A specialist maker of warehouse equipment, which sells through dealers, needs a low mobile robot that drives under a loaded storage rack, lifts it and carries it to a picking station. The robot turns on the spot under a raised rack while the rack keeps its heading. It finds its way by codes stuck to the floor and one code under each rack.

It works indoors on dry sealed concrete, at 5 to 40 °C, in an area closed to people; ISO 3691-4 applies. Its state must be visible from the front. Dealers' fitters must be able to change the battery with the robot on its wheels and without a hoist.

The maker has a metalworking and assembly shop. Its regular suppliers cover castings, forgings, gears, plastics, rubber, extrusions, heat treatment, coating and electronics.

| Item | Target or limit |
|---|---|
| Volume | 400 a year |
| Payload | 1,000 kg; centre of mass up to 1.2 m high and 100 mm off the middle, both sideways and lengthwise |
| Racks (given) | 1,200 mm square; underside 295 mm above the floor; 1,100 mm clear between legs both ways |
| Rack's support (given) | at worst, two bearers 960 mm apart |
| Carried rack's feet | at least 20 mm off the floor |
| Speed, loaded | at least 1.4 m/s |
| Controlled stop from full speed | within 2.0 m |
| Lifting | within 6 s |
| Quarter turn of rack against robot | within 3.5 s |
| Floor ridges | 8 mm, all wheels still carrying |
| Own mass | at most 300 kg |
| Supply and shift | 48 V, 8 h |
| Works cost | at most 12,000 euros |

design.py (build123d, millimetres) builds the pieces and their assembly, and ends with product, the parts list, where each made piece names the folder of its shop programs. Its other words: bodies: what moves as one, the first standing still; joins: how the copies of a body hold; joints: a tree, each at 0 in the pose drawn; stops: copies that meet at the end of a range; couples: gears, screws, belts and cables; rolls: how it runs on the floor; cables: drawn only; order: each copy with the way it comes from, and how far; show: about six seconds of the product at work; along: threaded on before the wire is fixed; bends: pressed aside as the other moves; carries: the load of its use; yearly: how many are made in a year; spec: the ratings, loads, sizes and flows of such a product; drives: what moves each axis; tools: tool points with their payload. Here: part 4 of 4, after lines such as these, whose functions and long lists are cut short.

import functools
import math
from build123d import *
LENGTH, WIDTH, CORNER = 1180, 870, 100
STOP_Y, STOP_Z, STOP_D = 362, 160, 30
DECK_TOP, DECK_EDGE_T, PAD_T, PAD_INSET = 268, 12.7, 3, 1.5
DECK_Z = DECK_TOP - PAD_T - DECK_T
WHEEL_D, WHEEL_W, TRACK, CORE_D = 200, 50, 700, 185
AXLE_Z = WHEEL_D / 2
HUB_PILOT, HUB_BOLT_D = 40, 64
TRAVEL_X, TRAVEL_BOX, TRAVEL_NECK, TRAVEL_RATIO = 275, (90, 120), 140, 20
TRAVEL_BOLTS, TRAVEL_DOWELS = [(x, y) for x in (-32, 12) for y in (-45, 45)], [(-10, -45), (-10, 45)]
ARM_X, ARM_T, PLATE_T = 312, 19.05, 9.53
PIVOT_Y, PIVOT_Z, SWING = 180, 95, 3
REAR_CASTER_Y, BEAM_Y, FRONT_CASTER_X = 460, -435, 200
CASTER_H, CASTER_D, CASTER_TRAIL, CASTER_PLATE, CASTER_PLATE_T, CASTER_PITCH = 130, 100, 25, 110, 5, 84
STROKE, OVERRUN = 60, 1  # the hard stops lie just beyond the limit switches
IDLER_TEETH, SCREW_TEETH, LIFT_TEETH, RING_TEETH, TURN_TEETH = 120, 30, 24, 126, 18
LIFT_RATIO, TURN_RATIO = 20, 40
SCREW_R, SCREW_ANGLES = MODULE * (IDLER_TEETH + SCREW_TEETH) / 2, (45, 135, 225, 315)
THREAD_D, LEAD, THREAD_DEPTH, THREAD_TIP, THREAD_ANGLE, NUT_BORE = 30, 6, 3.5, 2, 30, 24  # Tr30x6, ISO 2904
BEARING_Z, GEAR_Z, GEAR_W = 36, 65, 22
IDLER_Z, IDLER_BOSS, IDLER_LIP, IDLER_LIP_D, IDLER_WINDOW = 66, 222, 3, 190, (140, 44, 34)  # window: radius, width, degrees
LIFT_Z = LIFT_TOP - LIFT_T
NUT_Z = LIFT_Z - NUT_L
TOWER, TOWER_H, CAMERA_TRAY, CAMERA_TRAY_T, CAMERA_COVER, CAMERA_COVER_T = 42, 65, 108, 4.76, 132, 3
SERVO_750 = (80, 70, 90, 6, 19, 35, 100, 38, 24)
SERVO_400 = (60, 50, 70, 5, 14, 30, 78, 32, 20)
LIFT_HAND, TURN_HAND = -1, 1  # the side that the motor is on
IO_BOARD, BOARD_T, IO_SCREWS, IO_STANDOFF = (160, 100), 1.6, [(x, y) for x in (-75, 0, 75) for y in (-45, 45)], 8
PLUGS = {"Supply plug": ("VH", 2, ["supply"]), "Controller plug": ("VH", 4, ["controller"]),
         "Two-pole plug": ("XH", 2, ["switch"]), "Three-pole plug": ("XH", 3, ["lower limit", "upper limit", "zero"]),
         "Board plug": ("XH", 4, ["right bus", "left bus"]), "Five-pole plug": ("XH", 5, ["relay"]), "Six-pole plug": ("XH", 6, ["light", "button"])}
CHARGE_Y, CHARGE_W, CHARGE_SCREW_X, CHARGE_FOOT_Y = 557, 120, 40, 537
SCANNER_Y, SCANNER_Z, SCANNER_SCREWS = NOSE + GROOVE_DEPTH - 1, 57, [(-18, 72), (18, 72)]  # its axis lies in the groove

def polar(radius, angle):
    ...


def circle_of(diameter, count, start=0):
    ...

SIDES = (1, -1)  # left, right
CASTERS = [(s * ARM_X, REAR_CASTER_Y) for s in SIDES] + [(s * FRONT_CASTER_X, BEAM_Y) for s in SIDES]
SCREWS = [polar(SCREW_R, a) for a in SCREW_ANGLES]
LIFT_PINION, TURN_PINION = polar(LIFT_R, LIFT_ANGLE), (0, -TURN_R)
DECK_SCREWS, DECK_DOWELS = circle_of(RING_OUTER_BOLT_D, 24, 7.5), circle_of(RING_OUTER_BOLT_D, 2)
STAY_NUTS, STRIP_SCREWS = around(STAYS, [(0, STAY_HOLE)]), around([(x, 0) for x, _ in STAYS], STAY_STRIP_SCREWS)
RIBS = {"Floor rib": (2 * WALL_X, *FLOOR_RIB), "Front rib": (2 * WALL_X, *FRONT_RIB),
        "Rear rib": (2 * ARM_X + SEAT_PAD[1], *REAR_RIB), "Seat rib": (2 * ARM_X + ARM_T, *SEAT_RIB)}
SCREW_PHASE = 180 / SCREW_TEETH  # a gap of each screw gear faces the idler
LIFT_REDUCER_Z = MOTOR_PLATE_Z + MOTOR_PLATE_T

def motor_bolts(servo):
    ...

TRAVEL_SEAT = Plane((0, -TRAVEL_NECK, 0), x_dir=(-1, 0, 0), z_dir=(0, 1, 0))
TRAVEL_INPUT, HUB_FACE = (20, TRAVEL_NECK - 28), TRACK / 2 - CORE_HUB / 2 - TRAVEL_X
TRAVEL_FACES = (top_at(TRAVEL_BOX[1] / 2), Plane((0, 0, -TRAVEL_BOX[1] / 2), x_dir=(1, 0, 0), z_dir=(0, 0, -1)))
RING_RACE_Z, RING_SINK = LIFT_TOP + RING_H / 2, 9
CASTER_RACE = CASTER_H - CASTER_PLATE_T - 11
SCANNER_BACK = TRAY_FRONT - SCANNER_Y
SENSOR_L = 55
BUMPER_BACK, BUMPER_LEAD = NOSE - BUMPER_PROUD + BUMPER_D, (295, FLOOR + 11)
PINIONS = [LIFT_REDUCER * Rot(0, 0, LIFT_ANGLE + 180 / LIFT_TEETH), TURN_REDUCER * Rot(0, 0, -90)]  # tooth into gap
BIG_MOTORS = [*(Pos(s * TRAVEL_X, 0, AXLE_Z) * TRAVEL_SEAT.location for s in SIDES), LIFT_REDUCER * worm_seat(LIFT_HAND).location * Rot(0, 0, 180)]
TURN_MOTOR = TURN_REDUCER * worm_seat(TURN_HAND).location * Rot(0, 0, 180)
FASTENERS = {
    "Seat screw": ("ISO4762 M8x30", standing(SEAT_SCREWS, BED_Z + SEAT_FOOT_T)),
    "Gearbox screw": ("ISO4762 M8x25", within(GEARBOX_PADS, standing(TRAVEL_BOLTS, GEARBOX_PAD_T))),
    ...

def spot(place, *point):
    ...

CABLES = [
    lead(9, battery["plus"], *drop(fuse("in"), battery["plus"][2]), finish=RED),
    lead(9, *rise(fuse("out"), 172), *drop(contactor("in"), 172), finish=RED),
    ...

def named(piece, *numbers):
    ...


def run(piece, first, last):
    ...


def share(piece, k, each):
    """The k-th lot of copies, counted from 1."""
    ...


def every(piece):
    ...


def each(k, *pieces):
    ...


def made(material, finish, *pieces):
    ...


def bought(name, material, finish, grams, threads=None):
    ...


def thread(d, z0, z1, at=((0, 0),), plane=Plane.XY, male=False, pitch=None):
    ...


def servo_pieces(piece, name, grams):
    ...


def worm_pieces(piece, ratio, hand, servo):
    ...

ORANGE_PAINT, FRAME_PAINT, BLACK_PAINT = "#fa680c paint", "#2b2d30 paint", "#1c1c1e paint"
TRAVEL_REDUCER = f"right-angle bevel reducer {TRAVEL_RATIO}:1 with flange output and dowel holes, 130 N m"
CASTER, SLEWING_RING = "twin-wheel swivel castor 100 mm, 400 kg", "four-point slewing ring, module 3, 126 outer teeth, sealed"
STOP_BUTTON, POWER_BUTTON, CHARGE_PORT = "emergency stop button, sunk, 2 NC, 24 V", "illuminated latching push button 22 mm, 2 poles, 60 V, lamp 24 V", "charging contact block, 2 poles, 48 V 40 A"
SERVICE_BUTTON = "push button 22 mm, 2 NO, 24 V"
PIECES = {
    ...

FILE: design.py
    **made("mild steel S235", "zinc steel", "Bearing seat", "Motor plate", "Bearing ring", "End washer", "Camera tray", "Charge bracket"),
    **made("structural steel S355", "zinc steel", "Stop washer"),
    **made("galvanised steel DX51D", "zinc steel", "Wire plate", "Wheel guard", "Limit flag", "Pinion guard", "Electronics tray", "Cable bridge", "Shell stay", "Shell bracket"),
    **made("steel C45", "blackened steel", "Pivot pin", "Screw housing"),
    **made("alloy steel 42CrMo4", "steel", "Lift screw", "Idler gear"),
    **made("case-hardening steel 16MnCr5", "steel", "Screw gear", "Lift pinion", "Turn pinion"),
    **made("free-cutting steel 11SMnPb30", "zinc steel", "Pivot spacer", "Motor post"),
    **made("steel C45", "steel", "Guide post"),
    **made("phosphor bronze", "bronze", "Lift nut"),
    **made("cast iron", "dark grey paint", "Wheel core"),
    **made("TPU", "#b5481c rubber", "Tyre"),
    **made("aluminium 6061-T6", "aluminium", "Idler hub"),
    **made("aluminium 7075-T6", "aluminium", "Guide base"),
    **made("aluminium 6061-T6", BLACK_PAINT, "Lift plate", "Deck"),
    **made("aluminium 5052-H32", "#3d3e42 paint", "Front cover", "Rear cover"),
    **made("rubber NBR", "#434449 rubber", "Deck pad"),
    **made("steel DC01", ORANGE_PAINT, "Side panel"),
    **made("ABS", ORANGE_PAINT, "Front shell", "Rear shell"),
    **made("ABS", "#141416 plastic", "End panel", "Camera cover"),
    **made("acrylic", "#19e08a plastic", "Light bar"),

    **made("FR4", "green plastic", "IO board", "Light board"),
    **servo_pieces("Motor", "servo motor 48 V 750 W 2.39 N m 3000 rpm, 80 flange, with spring brake of 1.3 to 1.7 N m, 800 J a stop, and encoder", (2000, 750, 650, 100)),
    **servo_pieces("Turn motor", "servo motor 48 V 400 W 1.27 N m 3000 rpm, 60 flange, with 1.5 N m brake and encoder", (1000, 350, 380, 70)),
    "Travel reducer": bought(TRAVEL_REDUCER, "aluminium", "silver paint", 3000,
                             [*(t for face in TRAVEL_FACES for t in thread(8, 0, -18, TRAVEL_BOLTS, face)), *thread(6, 0, 17, motor_bolts(SERVO_750), TRAVEL_SEAT)]),
    "Travel input": bought(TRAVEL_REDUCER, "steel", "steel", 400),
    "Travel output": bought(TRAVEL_REDUCER, "steel", "steel", 1900, thread(8, HUB_FACE, HUB_FACE - 17, circle_of(HUB_BOLT_D, 6, 30))),
    **worm_pieces("Lift", LIFT_RATIO, LIFT_HAND, SERVO_750), **worm_pieces("Turn", TURN_RATIO, TURN_HAND, SERVO_400),
    "Slewing ring inner": bought(SLEWING_RING, "steel", "blackened steel", 5900),
    "Slewing ring outer": bought(SLEWING_RING, "steel", "blackened steel", 7200, thread(8, DECK_Z, DECK_Z - 20, DECK_SCREWS)),
    "Caster plate": bought(CASTER, "steel", "zinc steel", 800), "Caster fork": bought(CASTER, "steel", "zinc steel", 600),
    "Caster wheel": bought(CASTER, "polyurethane on aluminium", "#b5481c plastic", 800),
    **{f"Pivot bearing {part}": {"bought": "BEARING 6205"} for part in ("inner", "outer")},
    **{f"Screw bearing {part}": bought("double-row angular contact ball bearing 3205-2RS, 25 x 52 x 20.6", "steel", "steel", g) for part, g in (("inner", 60), ("outer", 120))},
    **{f"Idler bearing {part}": bought("ball bearing 61832-2RS C3, 160 x 200 x 20", "steel", "steel", g) for part, g in (("inner", 450), ("outer", 800))},
    "Circlip": {**bought("circlip DIN 472, 52 x 2", "spring steel", "blackened steel", 8), "flexible": True},
    "Grease nipple": bought("grease nipple DIN 71412 B, M6 x 1, 45 degrees", "steel", "zinc steel", 7, thread(6, 0, -5.5, male=True)),
    "Guide bush": bought("flanged slide bush 30 x 45 x 64, bronze with graphite plugs", "bronze", "bronze", 600),
    "Key": bought("parallel key DIN 6885 A 8 x 7 x 20", "steel", "steel", 8), "Pinion key": bought("parallel key DIN 6885 A 8 x 7 x 50", "steel", "steel", 21),
    "Buffer": bought("rubber buffer 30 x 12 with M8 stud", "rubber", "black rubber", 24, thread(8, 0, -8, male=True)),
    "Camera standoff": bought("hexagon standoff M5 x 65, male and female", "brass", "brass", 28, thread(5, 0, -10, male=True) + thread(5, TOWER_H, TOWER_H - 12)),
    "Seat dowel": {"bought": "ISO2338 6x16"}, "Gearbox dowel": {"bought": "ISO2338 8x20"},
    "Hub dowel": {"bought": "ISO2338 6x20"}, "Hub foot dowel": {"bought": "ISO2338 8x24"}, "Ring dowel": {"bought": "ISO2338 8x24"},
    "Switch nut": {"bought": "ISO4035 M12x1"}, **{f"{piece} nut": {"bought": f"CLINCH M{size}"} for piece, size in (("Wall", 5), ("Rim", 4), ("Tray", 4))},
    **{f"{piece} grommet": bought(f"grommet strip for edges of 2 to 4 mm, {length} long", "rubber EPDM", "black rubber", grams)
       for piece, length, grams in (("Side", 410, 16), ("Front", 165, 6), ("Tray", 345, 12))},
    "Cable clamp": bought("split cable clamp with three rubber inserts", "PA6", "black plastic", 20),
    "Board standoff": {"bought": f"STANDOFF M3x{IO_STANDOFF}"}, "Light board screw": {"bought": "TAPPING 2.9x9.5"},
    **{piece: {"bought": standard} for piece, (standard, _) in FASTENERS.items()},
    "Cover screw": {"bought": FASTENERS["Cover screw"][0], "finish": "blackened steel"},
    "Camera cover screw": {"bought": FASTENERS["Camera cover screw"][0], "finish": "zinc steel"},
    "Battery": bought("LiFePO4 battery pack 48 V 40 Ah with protection board, thermistors, CAN, fused logic outlet and switched charge port", "steel", "#24466e paint", 22000),
    "Charge block": bought(CHARGE_PORT, "PA6", "black plastic", 300, thread(5, 0, 12, [(s * CHARGE_SCREW_X, 0) for s in SIDES])),
    "Charge contact": bought(CHARGE_PORT, "copper", "copper", 40),
    "Fuse": bought("fuse 80 A 80 V in its holder", "PA6", "black plastic", 160),
    "Contactor": bought("DC contactor 100 A, coil 24 V, with mirror contact", "PA6", "#e8e6df plastic", 400),
    "Precharge unit": bought("precharge unit 48 V, relay 24 V with resistor 22 ohm 50 W", "PA6", "grey plastic", 120),
    "Braking resistor": bought("braking resistor 1.5 ohm 200 W, 2.3 kW for 3 s, in a finned case with thermal switch", "aluminium", "aluminium", 600),
    "Distribution block": bought("distribution block, 2 poles, 125 A, with four slow fuses 30 A 58 V", "PA6", "grey plastic", 250),
    "Converter": bought("DC converter 48 V to 24 V 150 W with remote on and off", "aluminium", "aluminium", 500),
    "Servo driver": bought("servo driver 48 V 25 A, 60 A peak, logic 24 V, CAN, brake output, brake chopper 40 A, encoder output, two-channel safe torque off", "aluminium", "dark grey paint", 520),
    "Safety relay": bought("programmable safety controller 24 V, two channels, with two encoder inputs for safe speed, CAN, four field selection outputs, "
                           "delayed outputs, monitored reset and contactor feedback", "PA6", "#e3c21b plastic", 350),
    "Controller": bought("fanless vehicle computer 24 V 20 W with CAN and inertial sensor", "aluminium", "aluminium", 850),
    "Network switch": bought("Ethernet switch, 5 ports with power, 24 V", "steel", "#2f5f9e paint", 280),
    "Radio": bought("dual-band Wi-Fi client, powered over Ethernet", "aluminium", "grey paint", 220),
    "Speaker": bought("speaker 8 ohm 5 W", "steel", "black paint", 130),
    "Scanner": bought("laser scanner 180 degrees 10 m with 16 field sets on four selection inputs and two field outputs, powered over Ethernet", "PC", "black plastic", 150,
                      thread(4, -SCANNER_BACK, 8 - SCANNER_BACK, SCANNER_SCREWS, Plane.XZ)),
    "Code camera": bought("code camera with ring light, powered over Ethernet", "aluminium", "black paint", 220),
    "Proximity switch": bought("inductive proximity switch M12 x 1, 4 mm, for ferrous metals only, 24 V", "brass", "nickel", 30, thread(12, 0, 5 - SENSOR_L, male=True, pitch=1)),
    **{piece: bought(f"JST {series} header, {poles} poles, with its plug", "PA6", "white plastic", 1) for piece, (series, poles, _) in PLUGS.items()},
    "Contact strip": bought("safety contact strip 29 x 21 on aluminium rail, 660 long", "rubber on aluminium", "#18181a plastic", 380,
                            thread(5, -BUMPER_BACK, 10 - BUMPER_BACK, STRIP_SCREWS, Plane.XZ)),
    "Stop button case": bought(STOP_BUTTON, "PA6", "black plastic", 40, thread(STOP_D, 0, -18, male=True, pitch=1.5)),
    "Stop button head": bought(STOP_BUTTON, "PA6", "#a3150f plastic", 5),
    "Stop button nut": bought("panel nut M30 x 1.5", "brass", "nickel", 15, thread(STOP_D, 0, 5, pitch=1.5)),
    "Power button case": bought(POWER_BUTTON, "stainless steel", "stainless steel", 35, thread(22, 0, -14, male=True, pitch=1)),
    "Power button cap": bought(POWER_BUTTON, "PC", "#b8403a plastic", 2),
    "Service button case": bought(SERVICE_BUTTON, "stainless steel", "stainless steel", 35, thread(22, 0, -14, male=True, pitch=1)),
    "Service button cap": bought(SERVICE_BUTTON, "PC", "#2f5f9e plastic", 2),
    **{f"{piece} button nut": bought("panel nut M22 x 1", "brass", "nickel", 7, thread(22, 0, 4, pitch=1)) for piece in ("Power", "Service")},
    "Lamp lens": bought("light pipe 8 mm, red", "PC", "#e03a3a plastic", 1),
}

TOP, BOTTOM, FRONT, REAR = (0, 0, 1), (0, 0, -1), (0, -1, 0), (0, 1, 0)
SIDE_NAMES, CASTER_NAMES, FOUR = ("left", "right"), ("rear left", "rear right", "front left", "front right"), range(1, 5)
MOTOR_CASE, TURN_CASE = ("Motor stator", "Motor brake", "Motor encoder"), ("Turn motor stator", "Turn motor brake", "Turn motor encoder")


def pivot_parts(k):
    return [f"Pivot pin-{k}", *share("Pivot spacer", k, 2), *share("Pivot bearing inner", k, 2)]


def caster_top(k):
    return [*each(k, "Caster pad", "Caster plate"), *share("Caster screw", k, 4)]


BODIES = {
    "chassis": ["Base plate-1"],
    **{f"{side} rocker": [*each(k, "Rocker arm", "Gearbox pad", "Travel reducer", *MOTOR_CASE), *pivot_parts(k), *caster_top(k),
                          *share("Gearbox dowel", k, 2), *share("Gearbox screw", k, 4), *share("Motor screw", k, 4)]
       for k, side in enumerate(SIDE_NAMES, 1)},
    **{f"{side} wheel": [*each(k, "Wheel core", "Tyre", "Travel output"), *share("Wheel screw", k, 6)] for k, side in enumerate(SIDE_NAMES, 1)},
    **{f"{side} rotor": each(k, "Motor rotor", "Travel input") for k, side in enumerate(SIDE_NAMES, 1)},
    "beam": ["Caster beam-1", *pivot_parts(3), *caster_top(3), *caster_top(4)],
    **{f"{name} {part}": [f"Caster {piece}-{k}"] for k, name in enumerate(CASTER_NAMES, 1) for part, piece in (("fork", "fork"), ("caster", "wheel"))},
    "lift": [*each(1, "Lift plate", "Limit flag", "Slewing ring inner", "Turn reducer", *TURN_CASE), *run("Lift nut", 1, 4), *run("Guide bush", 1, 2), *run("Ring dowel", 1, 2),
             *run("Grease nipple", 1, 4), *run("Pinion guard", 1, 2), "Proximity switch-3", "Switch nut-5",
             *(c for piece in ("Nut", "Bush", "Flag", "Pinion guard", "Ring", "Turn reducer", "Turn motor") for c in every(f"{piece} screw"))],
    **{f"screw {k}": [*each(k, "Lift screw", "Screw gear", "Key", "Screw bearing inner", "End washer", "Stop washer"), *named("Shaft screw", k, k + 6)] for k in FOUR},
    "idler": each(1, "Idler gear", "Idler bearing outer"),
    "lift pinion": [*each(1, "Lift pinion", "Lift output", "Pinion key"), *each(5, "End washer", "Shaft screw")],
    "lift rotor": ["Motor rotor-3", "Lift worm-1"],
    "deck": [*each(1, "Deck", "Deck pad", "Slewing ring outer", "Zero screw"), *run("Ring dowel", 3, 4), *every("Deck screw")],
    "turn pinion": [*each(1, "Turn pinion", "Turn output"), "Pinion key-2", *each(6, "End washer", "Shaft screw")],
    "turn rotor": each(1, "Turn motor rotor", "Turn worm"),
}


def hinge(name, on, at, axis, moves=None, **more):
    return {"name": name, "type": "hinge", "on": on, "moves": moves or name, "at": at, "axis": axis, **more}


# The chassis stands on the three pivots, and the drive wheels carry 44 % of the weight.  Take 1,000 kg 1.2 m above the floor: in a stop of 0.75 m/s2 the lighter wheel needs
# a grip of 0.31 with the load 100 mm aside, and 0.45 with it also 100 mm forward; no pivot lifts until the load is 210 mm off, whichever way.
# The chassis would rear at 1.9 m/s2, and at 1.0 with the load 100 mm aft; so the loaded robot sets off at 0.5, and with the lift up its drivers give 60 N m a wheel at most.
SHARED = {"range": [-SWING, SWING], "holds_by": "load"}  # they swing freely, and the floor under the wheels sets them
JOINTS = [
    *(joint for s, side in zip(SIDES, SIDE_NAMES) for joint in (
        hinge(f"{side} rocker", "chassis", (s * ARM_X, PIVOT_Y, PIVOT_Z), (1, 0, 0), **SHARED),
        hinge(f"{side} wheel", f"{side} rocker", (s * TRACK / 2, 0, AXLE_Z), (1, 0, 0)),
        hinge(f"{side} rotor", f"{side} rocker", (s * TRAVEL_X, -TRAVEL_NECK, AXLE_Z), (0, s, 0)))),
    hinge("beam", "chassis", (0, BEAM_Y, PIVOT_Z), (0, 1, 0), **SHARED),
    *(joint for name, on, (x, y) in zip(CASTER_NAMES, ("left rocker", "right rocker", "beam", "beam"), CASTERS) for joint in (
        hinge(f"{name} swivel", on, (x, y, CASTER_RACE), TOP, f"{name} fork"),
        hinge(f"{name} caster", f"{name} fork", (x, y + CASTER_TRAIL, CASTER_D / 2), (1, 0, 0)))),
    # The deck's edge closes to 12 mm over the covers; such robots work in an area closed to people.
    {"name": "lift", "type": "slide", "on": "chassis", "moves": "lift", "at": (0, 0, LIFT_Z), "axis": TOP, "range": [-OVERRUN, STROKE + OVERRUN]},
    *(hinge(f"screw {k}", "chassis", (*SCREWS[k - 1], BEARING_Z + 10), TOP) for k in FOUR),
    hinge("idler", "chassis", (0, 0, IDLER_Z + 10), TOP),
    hinge("lift pinion", "chassis", (*LIFT_PINION, LIFT_REDUCER_Z), TOP),
    hinge("lift rotor", "chassis", spot(BIG_MOTORS[2], 0, 0, 0), (1, 0, 0)),
    hinge("turntable", "lift", (0, 0, RING_RACE_Z), TOP, "deck"),
    hinge("turn pinion", "lift", (*TURN_PINION, LIFT_Z), TOP),
    hinge("turn rotor", "lift", spot(TURN_MOTOR, 0, 0, 0), (1, 0, 0)),
]


def couple(follows, drive, ratio, follower, driver, **more):
    return {"follows": follows, "drive": drive, "ratio": ratio, "between": [follower, driver], **more}


COUPLES = [
    *(couple(f"{side} rotor", f"{side} wheel", TRAVEL_RATIO, f"Travel input-{k}", f"Travel output-{k}", unit=True) for k, side in enumerate(SIDE_NAMES, 1)),
    couple("screw 1", "lift", -360 / LEAD, "Lift screw-1", "Lift nut-1"),
    couple("idler", "screw 1", -SCREW_TEETH / IDLER_TEETH, "Idler gear-1", "Screw gear-1"),
    *(couple(f"screw {k}", "idler", -IDLER_TEETH / SCREW_TEETH, f"Screw gear-{k}", "Idler gear-1") for k in FOUR[1:]),
    couple("lift pinion", "idler", -IDLER_TEETH / LIFT_TEETH, "Lift pinion-1", "Idler gear-1"),
    couple("lift rotor", "lift pinion", LIFT_RATIO, "Lift worm-1", "Lift output-1", unit=True),
    couple("turn pinion", "turntable", -RING_TEETH / TURN_TEETH, "Turn pinion-1", "Slewing ring outer-1"),
    couple("turn rotor", "turn pinion", TURN_RATIO, "Turn worm-1", "Turn output-1", unit=True),
]

FRAME_PADS = [*run("Screw pad", 1, 4), "Hub pad-1", *run("Seat pad", 1, 3), *run("Eye boss", 1, 4)]
CROSS_RIBS = each(1, *RIBS)
ARMS = ["Rocker arm-1", "Rocker arm-2", "Caster beam-1"]
SIDE_WALLS, CROSS_WALLS = ["Left wall-1", "Right wall-1"], ["Front wall-1", "Rear wall-1"]
IO_HEADERS = [plug for piece, (*_, leads) in PLUGS.items() for plug in run(piece, 1, len(leads))]
LIGHT_HEADER = f"Board plug-{len(PLUGS['Board plug'][2]) + 1}"
JOINS = [
    # MAG fillet welds; those of the walls are stitched, but run through for 100 mm from each end and round each rib
    *([part, "Base plate-1", "weld"] for part in (*FRAME_PADS, *CROSS_RIBS, *SIDE_WALLS, *CROSS_WALLS, *run("Prow gusset", 1, 2))),
    *([cross, side, "weld"] for cross in CROSS_RIBS + CROSS_WALLS for side in SIDE_WALLS),
    *([pad, rib, "weld"] for pad in run("Seat pad", 1, 2) for rib in ("Seat rib-1", "Rear rib-1")),
    *([gusset, other, "weld"] for gusset in run("Prow gusset", 1, 2) for other in ("Seat pad-3", "Front wall-1")),
    *([f"{pad}-{k}", f"Rocker arm-{k}", "weld"] for pad in ("Gearbox pad", "Caster pad") for k in (1, 2)),
    *([pad, "Caster beam-1", "weld"] for pad in run("Caster pad", 3, 4)),
    *([f"Pivot pin-{k}", arm, "press"] for k, arm in enumerate(ARMS, 1)),
    *([f"Pivot bearing inner-{k}", f"Pivot pin-{(k + 1) // 2}", "press"] for k in range(1, 7)),
    *([*each(k, "Pivot bearing outer", "Bearing seat"), "press"] for k in range(1, 7)),
    *([dowel, f"Seat pad-{k}", "press"] for k in (1, 2, 3) for dowel in share("Seat dowel", k, 3)),
    *([dowel, f"Gearbox pad-{k}", "press"] for k in (1, 2) for dowel in share("Gearbox dowel", k, 2)),
    *([*each(k, "Tyre", "Wheel core"), "overmould"] for k in (1, 2)),  # on a blasted and primed rim
    *([*each(k, *pair), "press"] for k in FOUR for pair in (("Screw bearing outer", "Screw housing"), ("Screw bearing inner", "Lift screw"), ("Key", "Lift screw"))),
    ["Pinion key-1", "Lift pinion-1", "press"], ["Pinion key-2", "Turn pinion-1", "press"], [*each(1, "Idler bearing outer", "Idler gear"), "press"],
    *([dowel, "Idler hub-1", "press"] for dowel in (*run("Hub dowel", 1, 2), "Hub foot dowel-1")),
    *([f"Ring dowel-{k}", "Slewing ring inner-1" if k < 3 else "Slewing ring outer-1", "press"] for k in FOUR),  # m6 in the rings' H7 holes
    ["Deck pad-1", "Deck-1", "glue"],  # an adhesive backing that peels off to reach the deck's screws
    *([contact, "Charge block-1", "press"] for contact in run("Charge contact", 1, 2)),  # moulded in by their maker
    *([plug, "IO board-1", "solder"] for plug in IO_HEADERS), [LIGHT_HEADER, "Light board-1", "solder"],
    # these nuts and standoffs are clinched: the sheet flows into a groove of their shank
    *([part, "Electronics tray-1", "press"] for part in run("Board standoff", 1, 6) + run("Tray nut", 1, 6)),
    *([nut, wall, "press"] for nut, wall in zip(run("Wall nut", 1, 11), ["Left wall-1"] * 4 + ["Right wall-1"] * 4 + ["Front wall-1"] * 3)),
    *([nut, holder, "press"] for k in (1, 2) for nut, holder in zip(share("Rim nut", k, 6), [f"Side panel-{k}"] * 4 + share("Shell stay", k, 2))),
    *([holder, shell, "glue"] for k, shell in enumerate(("Front shell-1", "Rear shell-1"), 1) for holder in share("Shell stay", k, 2) + share("Shell bracket", k, 2)),
    ["End panel-1", "Front shell-1", "glue"], ["Light bar-1", "End panel-1", "glue"],
    *([lens, "End panel-1", "glue"] for lens in run("Lamp lens", 1, 2)),
]


def put(copies, way=None, travel=60, **more):
    copies = [copies] if isinstance(copies, str) else copies
    return {"put": copies, **({"from": way, "travel": travel} if way else {}), **more}


def group(name, *steps):
    return {"group": name, "steps": list(steps)}


def back(way):
    return tuple(-v for v in way)


def pivot_ends(k, axis):
    return (2 * k - 1, axis), (2 * k, back(axis))


def seat_groups(k, axis):
    """Each bearing is pressed into its seat by its outer ring, with the seat's back on the anvil."""
    return [group(f"seat {n}", put(f"Bearing seat-{n}"), put(each(n, "Pivot bearing inner", "Pivot bearing outer"), back(way))) for n, way in pivot_ends(k, axis)]


def pivot_steps(k, axis):
    """Pin, then on each side of it a spacer and a seat with its bearing: a sleeve presses the inner ring through the seat's lip, with the pin's far end on the anvil."""
    steps = [put(f"Pivot pin-{k}", axis)]
    for n, way in pivot_ends(k, axis):
        steps += [put(f"Pivot spacer-{n}", way), put(f"@seat {n}", way)]
    return steps


def caster_steps(k):
    return [put(each(k, "Caster plate", "Caster fork", "Caster wheel"), BOTTOM), put(share("Caster screw", k, 4), BOTTOM, 140)]


def rocker_steps(k, s):
    out = (s, 0, 0)
    return [group(f"wheel {k}", put(f"Wheel core-{k}"), put(f"Tyre-{k}", in_place="poured")),  # injected round the core in its mould
            *seat_groups(k, (1, 0, 0)),
            group(f"rocker {k}", put(f"Rocker arm-{k}"), put(each(k, "Gearbox pad", "Caster pad"), BOTTOM, 150), put(share("Gearbox dowel", k, 2), BOTTOM, 120), *pivot_steps(k, (1, 0, 0)),
                  put(each(k, "Travel reducer", "Travel input", "Travel output"), BOTTOM, 150), put(share("Gearbox screw", k, 4), TOP),
                  put(each(k, "Motor rotor", *MOTOR_CASE), FRONT), put(share("Motor screw", k, 4), FRONT, 180),
                  put(f"@wheel {k}", out), put(share("Wheel screw", k, 6), out), *caster_steps(k)),
            put(f"@rocker {k}", path=[(0, 0, 50), (s * 260, 0, 0)]), put(share("Seat screw", k, 4), TOP, 200)]


def screw_steps(k):
    """Each screw is built up in its housing on the bench."""
    return [group(f"housing {k}", put(f"Screw housing-{k}"), put(each(k, "Screw bearing inner", "Screw bearing outer"), TOP), put(f"Circlip-{k}", TOP)),
            group(f"screw {k}", put(f"Lift screw-{k}"), put(f"Key-{k}", (*polar(1, SCREW_ANGLES[k - 1] + SCREW_PHASE), 0), 30), put(f"Screw gear-{k}", BOTTOM),
                  put(f"@housing {k}", BOTTOM), put(f"End washer-{k}", BOTTOM), put(f"Shaft screw-{k}", BOTTOM)),
            put(f"@screw {k}", TOP, 230)]


def pinion_group(k, name):
    return group(name.lower(), put(f"{name}-1"), put(f"Pinion key-{k}", tuple(Plane(PINIONS[k - 1]).x_dir), 30))


def shell_steps(k, shell, inside):
    stays, strip = share("Shell stay", k, 2), [put(f"Contact strip-{k}", back(inside)), put(share("Strip screw", k, 4), inside)]
    return ([group(stay, put(stay), put(nut, BOTTOM, 20)) for stay, nut in zip(stays, share("Rim nut", k, 6)[4:])],
            [put(shell), *(put(f"@{stay}", inside, 240) for stay in stays), put(share("Shell bracket", k, 2), inside, 240), *strip])


FRONT_PARTS, FRONT_STEPS = shell_steps(1, "Front shell-1", REAR)
REAR_PARTS, REAR_STEPS = shell_steps(2, "Rear shell-1", FRONT)
ORDER = [
    put("Base plate-1"), put(FRAME_PADS, TOP), put(CROSS_RIBS, TOP),
    put(SIDE_WALLS, TOP), put("Front wall-1", TOP, 220), put("Rear wall-1", TOP, 220), put(run("Prow gusset", 1, 2), TOP, 220),
    # The frame is stress-relieved, machined and coated bare.  Only then are the walls' nuts clinched into their masked holes, with a hydraulic yoke over the top edge.
    *(put(share("Wall nut", k, 4), (-s, 0, 0), 20) for k, s in enumerate(SIDES, 1)), put(run("Wall nut", 9, 11), REAR, 20),
    put("Side grommet-1", (1, 0, 0), 30), put(run("Side grommet", 2, 3), (-1, 0, 0), 30), put(run("Front grommet", 1, 2), FRONT, 30),
    put(run("Proximity switch", 1, 2), REAR), put(run("Switch nut", 1, 2), FRONT, 32), put(run("Switch nut", 3, 4), REAR, 35),
    put("Cable clamp-1", REAR), put(every("Clamp screw"), REAR),
    put(run("Seat dowel", 1, 9), TOP, 220), put(run("Buffer", 1, 6), TOP, 220),
    *seat_groups(3, FRONT),
    group("beam", put("Caster beam-1"), put(run("Caster pad", 3, 4), BOTTOM, 120), *pivot_steps(3, FRONT), *caster_steps(3), *caster_steps(4)),
    put("@beam", TOP, 250), put(share("Seat screw", 3, 4), TOP, 200),
    *rocker_steps(1, 1), *rocker_steps(2, -1),
    put("Fuse-1", path=[(0, 0, 55), (30, 0, 0), (0, 0, 170)]), put(run("Floor unit screw", 1, 2), TOP, 150),
    put(run("Wire plate", 1, 2), REAR, 900), *(put(share("Wire plate screw", k, 4), (s, 0, 0), 220) for k, s in enumerate(SIDES, 1)),
    put(run("Wheel guard", 1, 2), TOP, 220), put(every("Guard screw"), TOP, 220),
    # lift
    *(step for k in FOUR for step in screw_steps(k)), put(every("Housing screw"), BOTTOM),
    group("hub", put("Idler hub-1"), put(run("Hub dowel", 1, 2), TOP), put("Hub foot dowel-1", BOTTOM)), put("@hub", TOP, 220), put(every("Hub screw"), BOTTOM),
    # Levelling: each nut is run down on its screw's collar, and the two are turned together until the nut's holes stand square.
    # Only then is the idler slid into mesh, which moves no screw by more than half a tooth, or 0.1 mm of height.
    *(put(f"Lift nut-{k}", TOP, 135, lead=LEAD, at=(*SCREWS[k - 1], NUT_Z)) for k in FOUR),
    *(put(f"Grease nipple-{k}", path=[(*polar(6, a), 0), (0, 0, 100)]) for k, a in enumerate(SCREW_ANGLES, 1)), put(run("Stop washer", 1, 4), TOP), put(run("Shaft screw", 7, 10), TOP),
    group("idler", put("Idler gear-1"), put(each(1, "Idler bearing inner", "Idler bearing outer"), BOTTOM)), put("@idler", TOP, 200), put("Bearing ring-1", TOP),
    group("guides", put("Guide base-1"), put(run("Guide post", 1, 2), TOP), put(every("Guide screw"), TOP, 140)),
    put("@guides", TOP, 170), put(every("Guide base screw"), TOP, 180), put(run("Motor post", 1, 3), TOP, 220), put(every("Post foot screw"), BOTTOM),
    pinion_group(1, "Lift pinion"),
    group("lift drive", put(each(1, "Lift reducer", "Lift worm", "Lift output")), put("Motor plate-1", BOTTOM), put(every("Lift reducer screw"), BOTTOM),
          put(each(3, "Motor rotor", *MOTOR_CASE), (-1, 0, 0)), put(share("Motor screw", 3, 4), (-1, 0, 0), 180),
          put("@lift pinion", BOTTOM, 120), put("End washer-5", TOP), put("Shaft screw-5", TOP)),
    put("@lift drive", TOP, 200), put(every("Post screw"), TOP, 170), put("Cable bridge-1", path=[(0, 5, 3), (0, 0, 150)]), put("Bridge screw-1", TOP), put("Bridge screw-2", path=[(0, 12, 0), (20, 0, 0), (0, 0, 160)]),
    put(run("Camera standoff", 1, 4), TOP, 160),
    group("cameras", put("Camera tray-1"), put("Code camera-1", TOP), put(run("Camera screw", 1, 2), TOP, 80), put("Code camera-2", BOTTOM), put(run("Camera screw", 3, 4), BOTTOM, 80)),
    put("@cameras", TOP, 150), put(every("Camera tray screw"), TOP, 90), put(run("Camera standoff", 5, 8), TOP, 90),
    pinion_group(2, "Turn pinion"),
    group("lift plate", put("Lift plate-1"), put(run("Guide bush", 1, 2), BOTTOM), put(every("Bush screw"), BOTTOM, 80),
          put("Limit flag-1", BOTTOM), put(every("Flag screw"), BOTTOM, 120),
          put(each(1, "Turn reducer", "Turn worm", "Turn output"), BOTTOM), put(every("Turn reducer screw"), TOP),
          put(each(1, "Turn motor rotor", *TURN_CASE), (1, 0, 0)), put(every("Turn motor screw"), (1, 0, 0), 160),
          put("@turn pinion", TOP, 140), put("End washer-6", BOTTOM), put("Shaft screw-6", BOTTOM)),
    put("@lift plate", TOP, 170), put(every("Nut screw"), TOP, 80),
    # turntable
    group("slewing ring", put(each(1, "Slewing ring inner", "Slewing ring outer")), put(run("Ring dowel", 1, 2), BOTTOM), put(run("Ring dowel", 3, 4), TOP)),
    put("@slewing ring", TOP), put(every("Ring screw"), TOP, 80),
    put(run("Pinion guard", 1, 2), TOP), put(every("Pinion guard screw"), TOP),
    put("Proximity switch-3", TOP, 80), put("Switch nut-5", TOP),
    put("Camera cover-1", TOP), put(every("Camera cover screw"), TOP),
    # electrics
    group("tray", put("Electronics tray-1"), put(run("Board standoff", 1, 6), BOTTOM, 30), put(run("Tray nut", 1, 6), BOTTOM, 20), put("Tray grommet-1", TOP, 30),
          put("Scanner-1", FRONT), put(every("Scanner screw"), REAR)),
    put("@tray", TOP, 220), put(every("Tray wall screw"), FRONT), put(every("Tray foot screw"), TOP, 200),
    put(each(1, "Controller", "Network switch", "Radio"), TOP, 80), put(every("Tray unit screw"), TOP, 80),
    group("IO board", put("IO board-1"), put(IO_HEADERS, TOP, 20)), put("@IO board", TOP, 70), put(every("IO board screw"), TOP, 70),
    put([*run("Servo driver", 1, 4), *each(1, "Converter", "Safety relay", "Distribution block", "Contactor", "Precharge unit", "Braking resistor", "Speaker")], TOP, 220),
    put(every("Floor unit screw")[2:], TOP, 220),
    put("Battery-1", REAR, 280), put(every("Battery screw"), TOP, 220),  # it is changed the same way, with the robot on its wheels and the deck on
    group("charge port", put("Charge bracket-1"), put(["Charge block-1", *run("Charge contact", 1, 2)], REAR), put(every("Charge block screw"), FRONT)),
    put("@charge port", TOP, 220), put(every("Charge foot screw"), TOP, 220),
    # skin
    *(step for k, s in enumerate(SIDES, 1) for step in (
        group(f"side {k}", put(f"Side panel-{k}"), put(share("Rim nut", k, 6)[:4], BOTTOM, 20),
              put(each(k, "Stop button case", "Stop button head"), (s, 0, 0)), put(f"Stop button nut-{k}", (-s, 0, 0))),
        put(f"@side {k}", (s, 0, 0), 80))),
    group("light board", put("Light board-1"), put(LIGHT_HEADER, REAR, 20)),
    group("end panel", put("End panel-1"), put("Light bar-1", REAR), put(run("Lamp lens", 1, 2), FRONT), put(each(1, "Power button case", "Power button cap"), FRONT),
          put("Power button nut-1", REAR), put("@light board", REAR), put(run("Light board screw", 1, 3), REAR)),
    *FRONT_PARTS, group("front", *FRONT_STEPS, put("@end panel", REAR, 240)), put("@front", FRONT, 240),
    *REAR_PARTS, group("rear", *REAR_STEPS, *(step for k in (1, 2) for step in (put(each(k, "Service button case", "Service button cap"), REAR), put(f"Service button nut-{k}", FRONT)))),
    put("@rear", REAR, 240),
    put(every("Skin screw"), TOP, 230),
    group("deck", put("Deck-1"), put("Zero screw-1", BOTTOM)), put("@deck", TOP), put(every("Deck screw"), TOP), put("Deck pad-1", TOP),
    put("Front cover-1", path=[(0, 0, 2), (0, -600, 0)]), put("Rear cover-1", path=[(0, 0, 2), (0, 600, 0)]), put(every("Cover screw"), TOP),
]

# Motor torque x ratio x efficiency.  Wheels: 2.39 x 20 x 0.94.  Turntable: 1.27 x 280 x 0.68 x 0.96; its peak asks 60 N m of a reducer that is rated for as much.
# Lift: 2.39 x 25 x 0.79 x 0.96 x 0.96 on threads of 6 mm lead and 35 %.  The motors could give more than the peaks, to which the drivers limit them.
product = {
    "name": "Shelf-lifting warehouse robot",
    "yearly": 400,
    "pieces": PIECES,
    "bodies": BODIES,
    "joins": JOINS,
    "joints": JOINTS,
    "couples": COUPLES,
    "stops": [
        {"joint": "lift", "at": -OVERRUN, "between": ["Lift nut-1", "Lift screw-1"]},
        {"joint": "lift", "at": STROKE + OVERRUN, "between": ["Lift nut-1", "Stop washer-1"]},
        *(stop for k, side in enumerate(SIDE_NAMES, 1) for stop in (
            {"joint": f"{side} rocker", "at": -SWING, "between": [f"Rocker arm-{k}", "Rear rib-1"]},
            {"joint": f"{side} rocker", "at": SWING, "between": [f"Rocker arm-{k}", "Seat rib-1"]},
            {"joint": "beam", "at": SWING * SIDES[k - 1], "between": ["Caster beam-1", "Base plate-1"]})),
    ],
    "bends": [[buffer, arm] for k, arm in enumerate(ARMS, 1) for buffer in share("Buffer", k, 2)],
    "drives": [
        *({"joint": f"{side} wheel", "by": each(k, "Motor stator", "Motor rotor"), "rated": 45, "peak": 130, "speed": 900, "brake": True} for k, side in enumerate(SIDE_NAMES, 1)),
        {"joint": "lift", "by": each(3, "Motor stator", "Motor rotor"), "rated": 15000, "peak": 30000, "speed": 12, "brake": True},
        {"joint": "turntable", "by": each(1, "Turn motor stator", "Turn motor rotor"), "rated": 220, "peak": 400, "speed": 64, "brake": True},
    ],
    "tools": [{"on": "Deck pad-1", "at": (0, 0, DECK_TOP), "payload_kg": 1000}],
    "carries": [{"on": ["Deck pad-1"], "newtons": 9810}],
    "rolls": {"along": FRONT, "wheels": [*([f"{side} wheel", f"Tyre-{k}"] for k, side in enumerate(SIDE_NAMES, 1)),
                                         *([f"{name} caster", f"Caster wheel-{k}"] for k, name in enumerate(CASTER_NAMES, 1))]},
    "cables": CABLES,
    "order": ORDER,
    "show": [
        {"light": True, "move": {"roll": 400}, "seconds": 1.5},
        {"move": {"lift": STROKE}, "seconds": 2},
        {"move": {"turntable": 90}, "seconds": 1.5},
        {"move": {"roll": 0}, "seconds": 1.5},
        {"move": {"turntable": 0}, "seconds": 1.5},
        {"move": {"lift": 0}, "seconds": 1.5},
    ],
    "spec": {"size": [LENGTH, WIDTH, DECK_TOP], "grams": 230000, "volts": 48, "run_hours": 8},
}
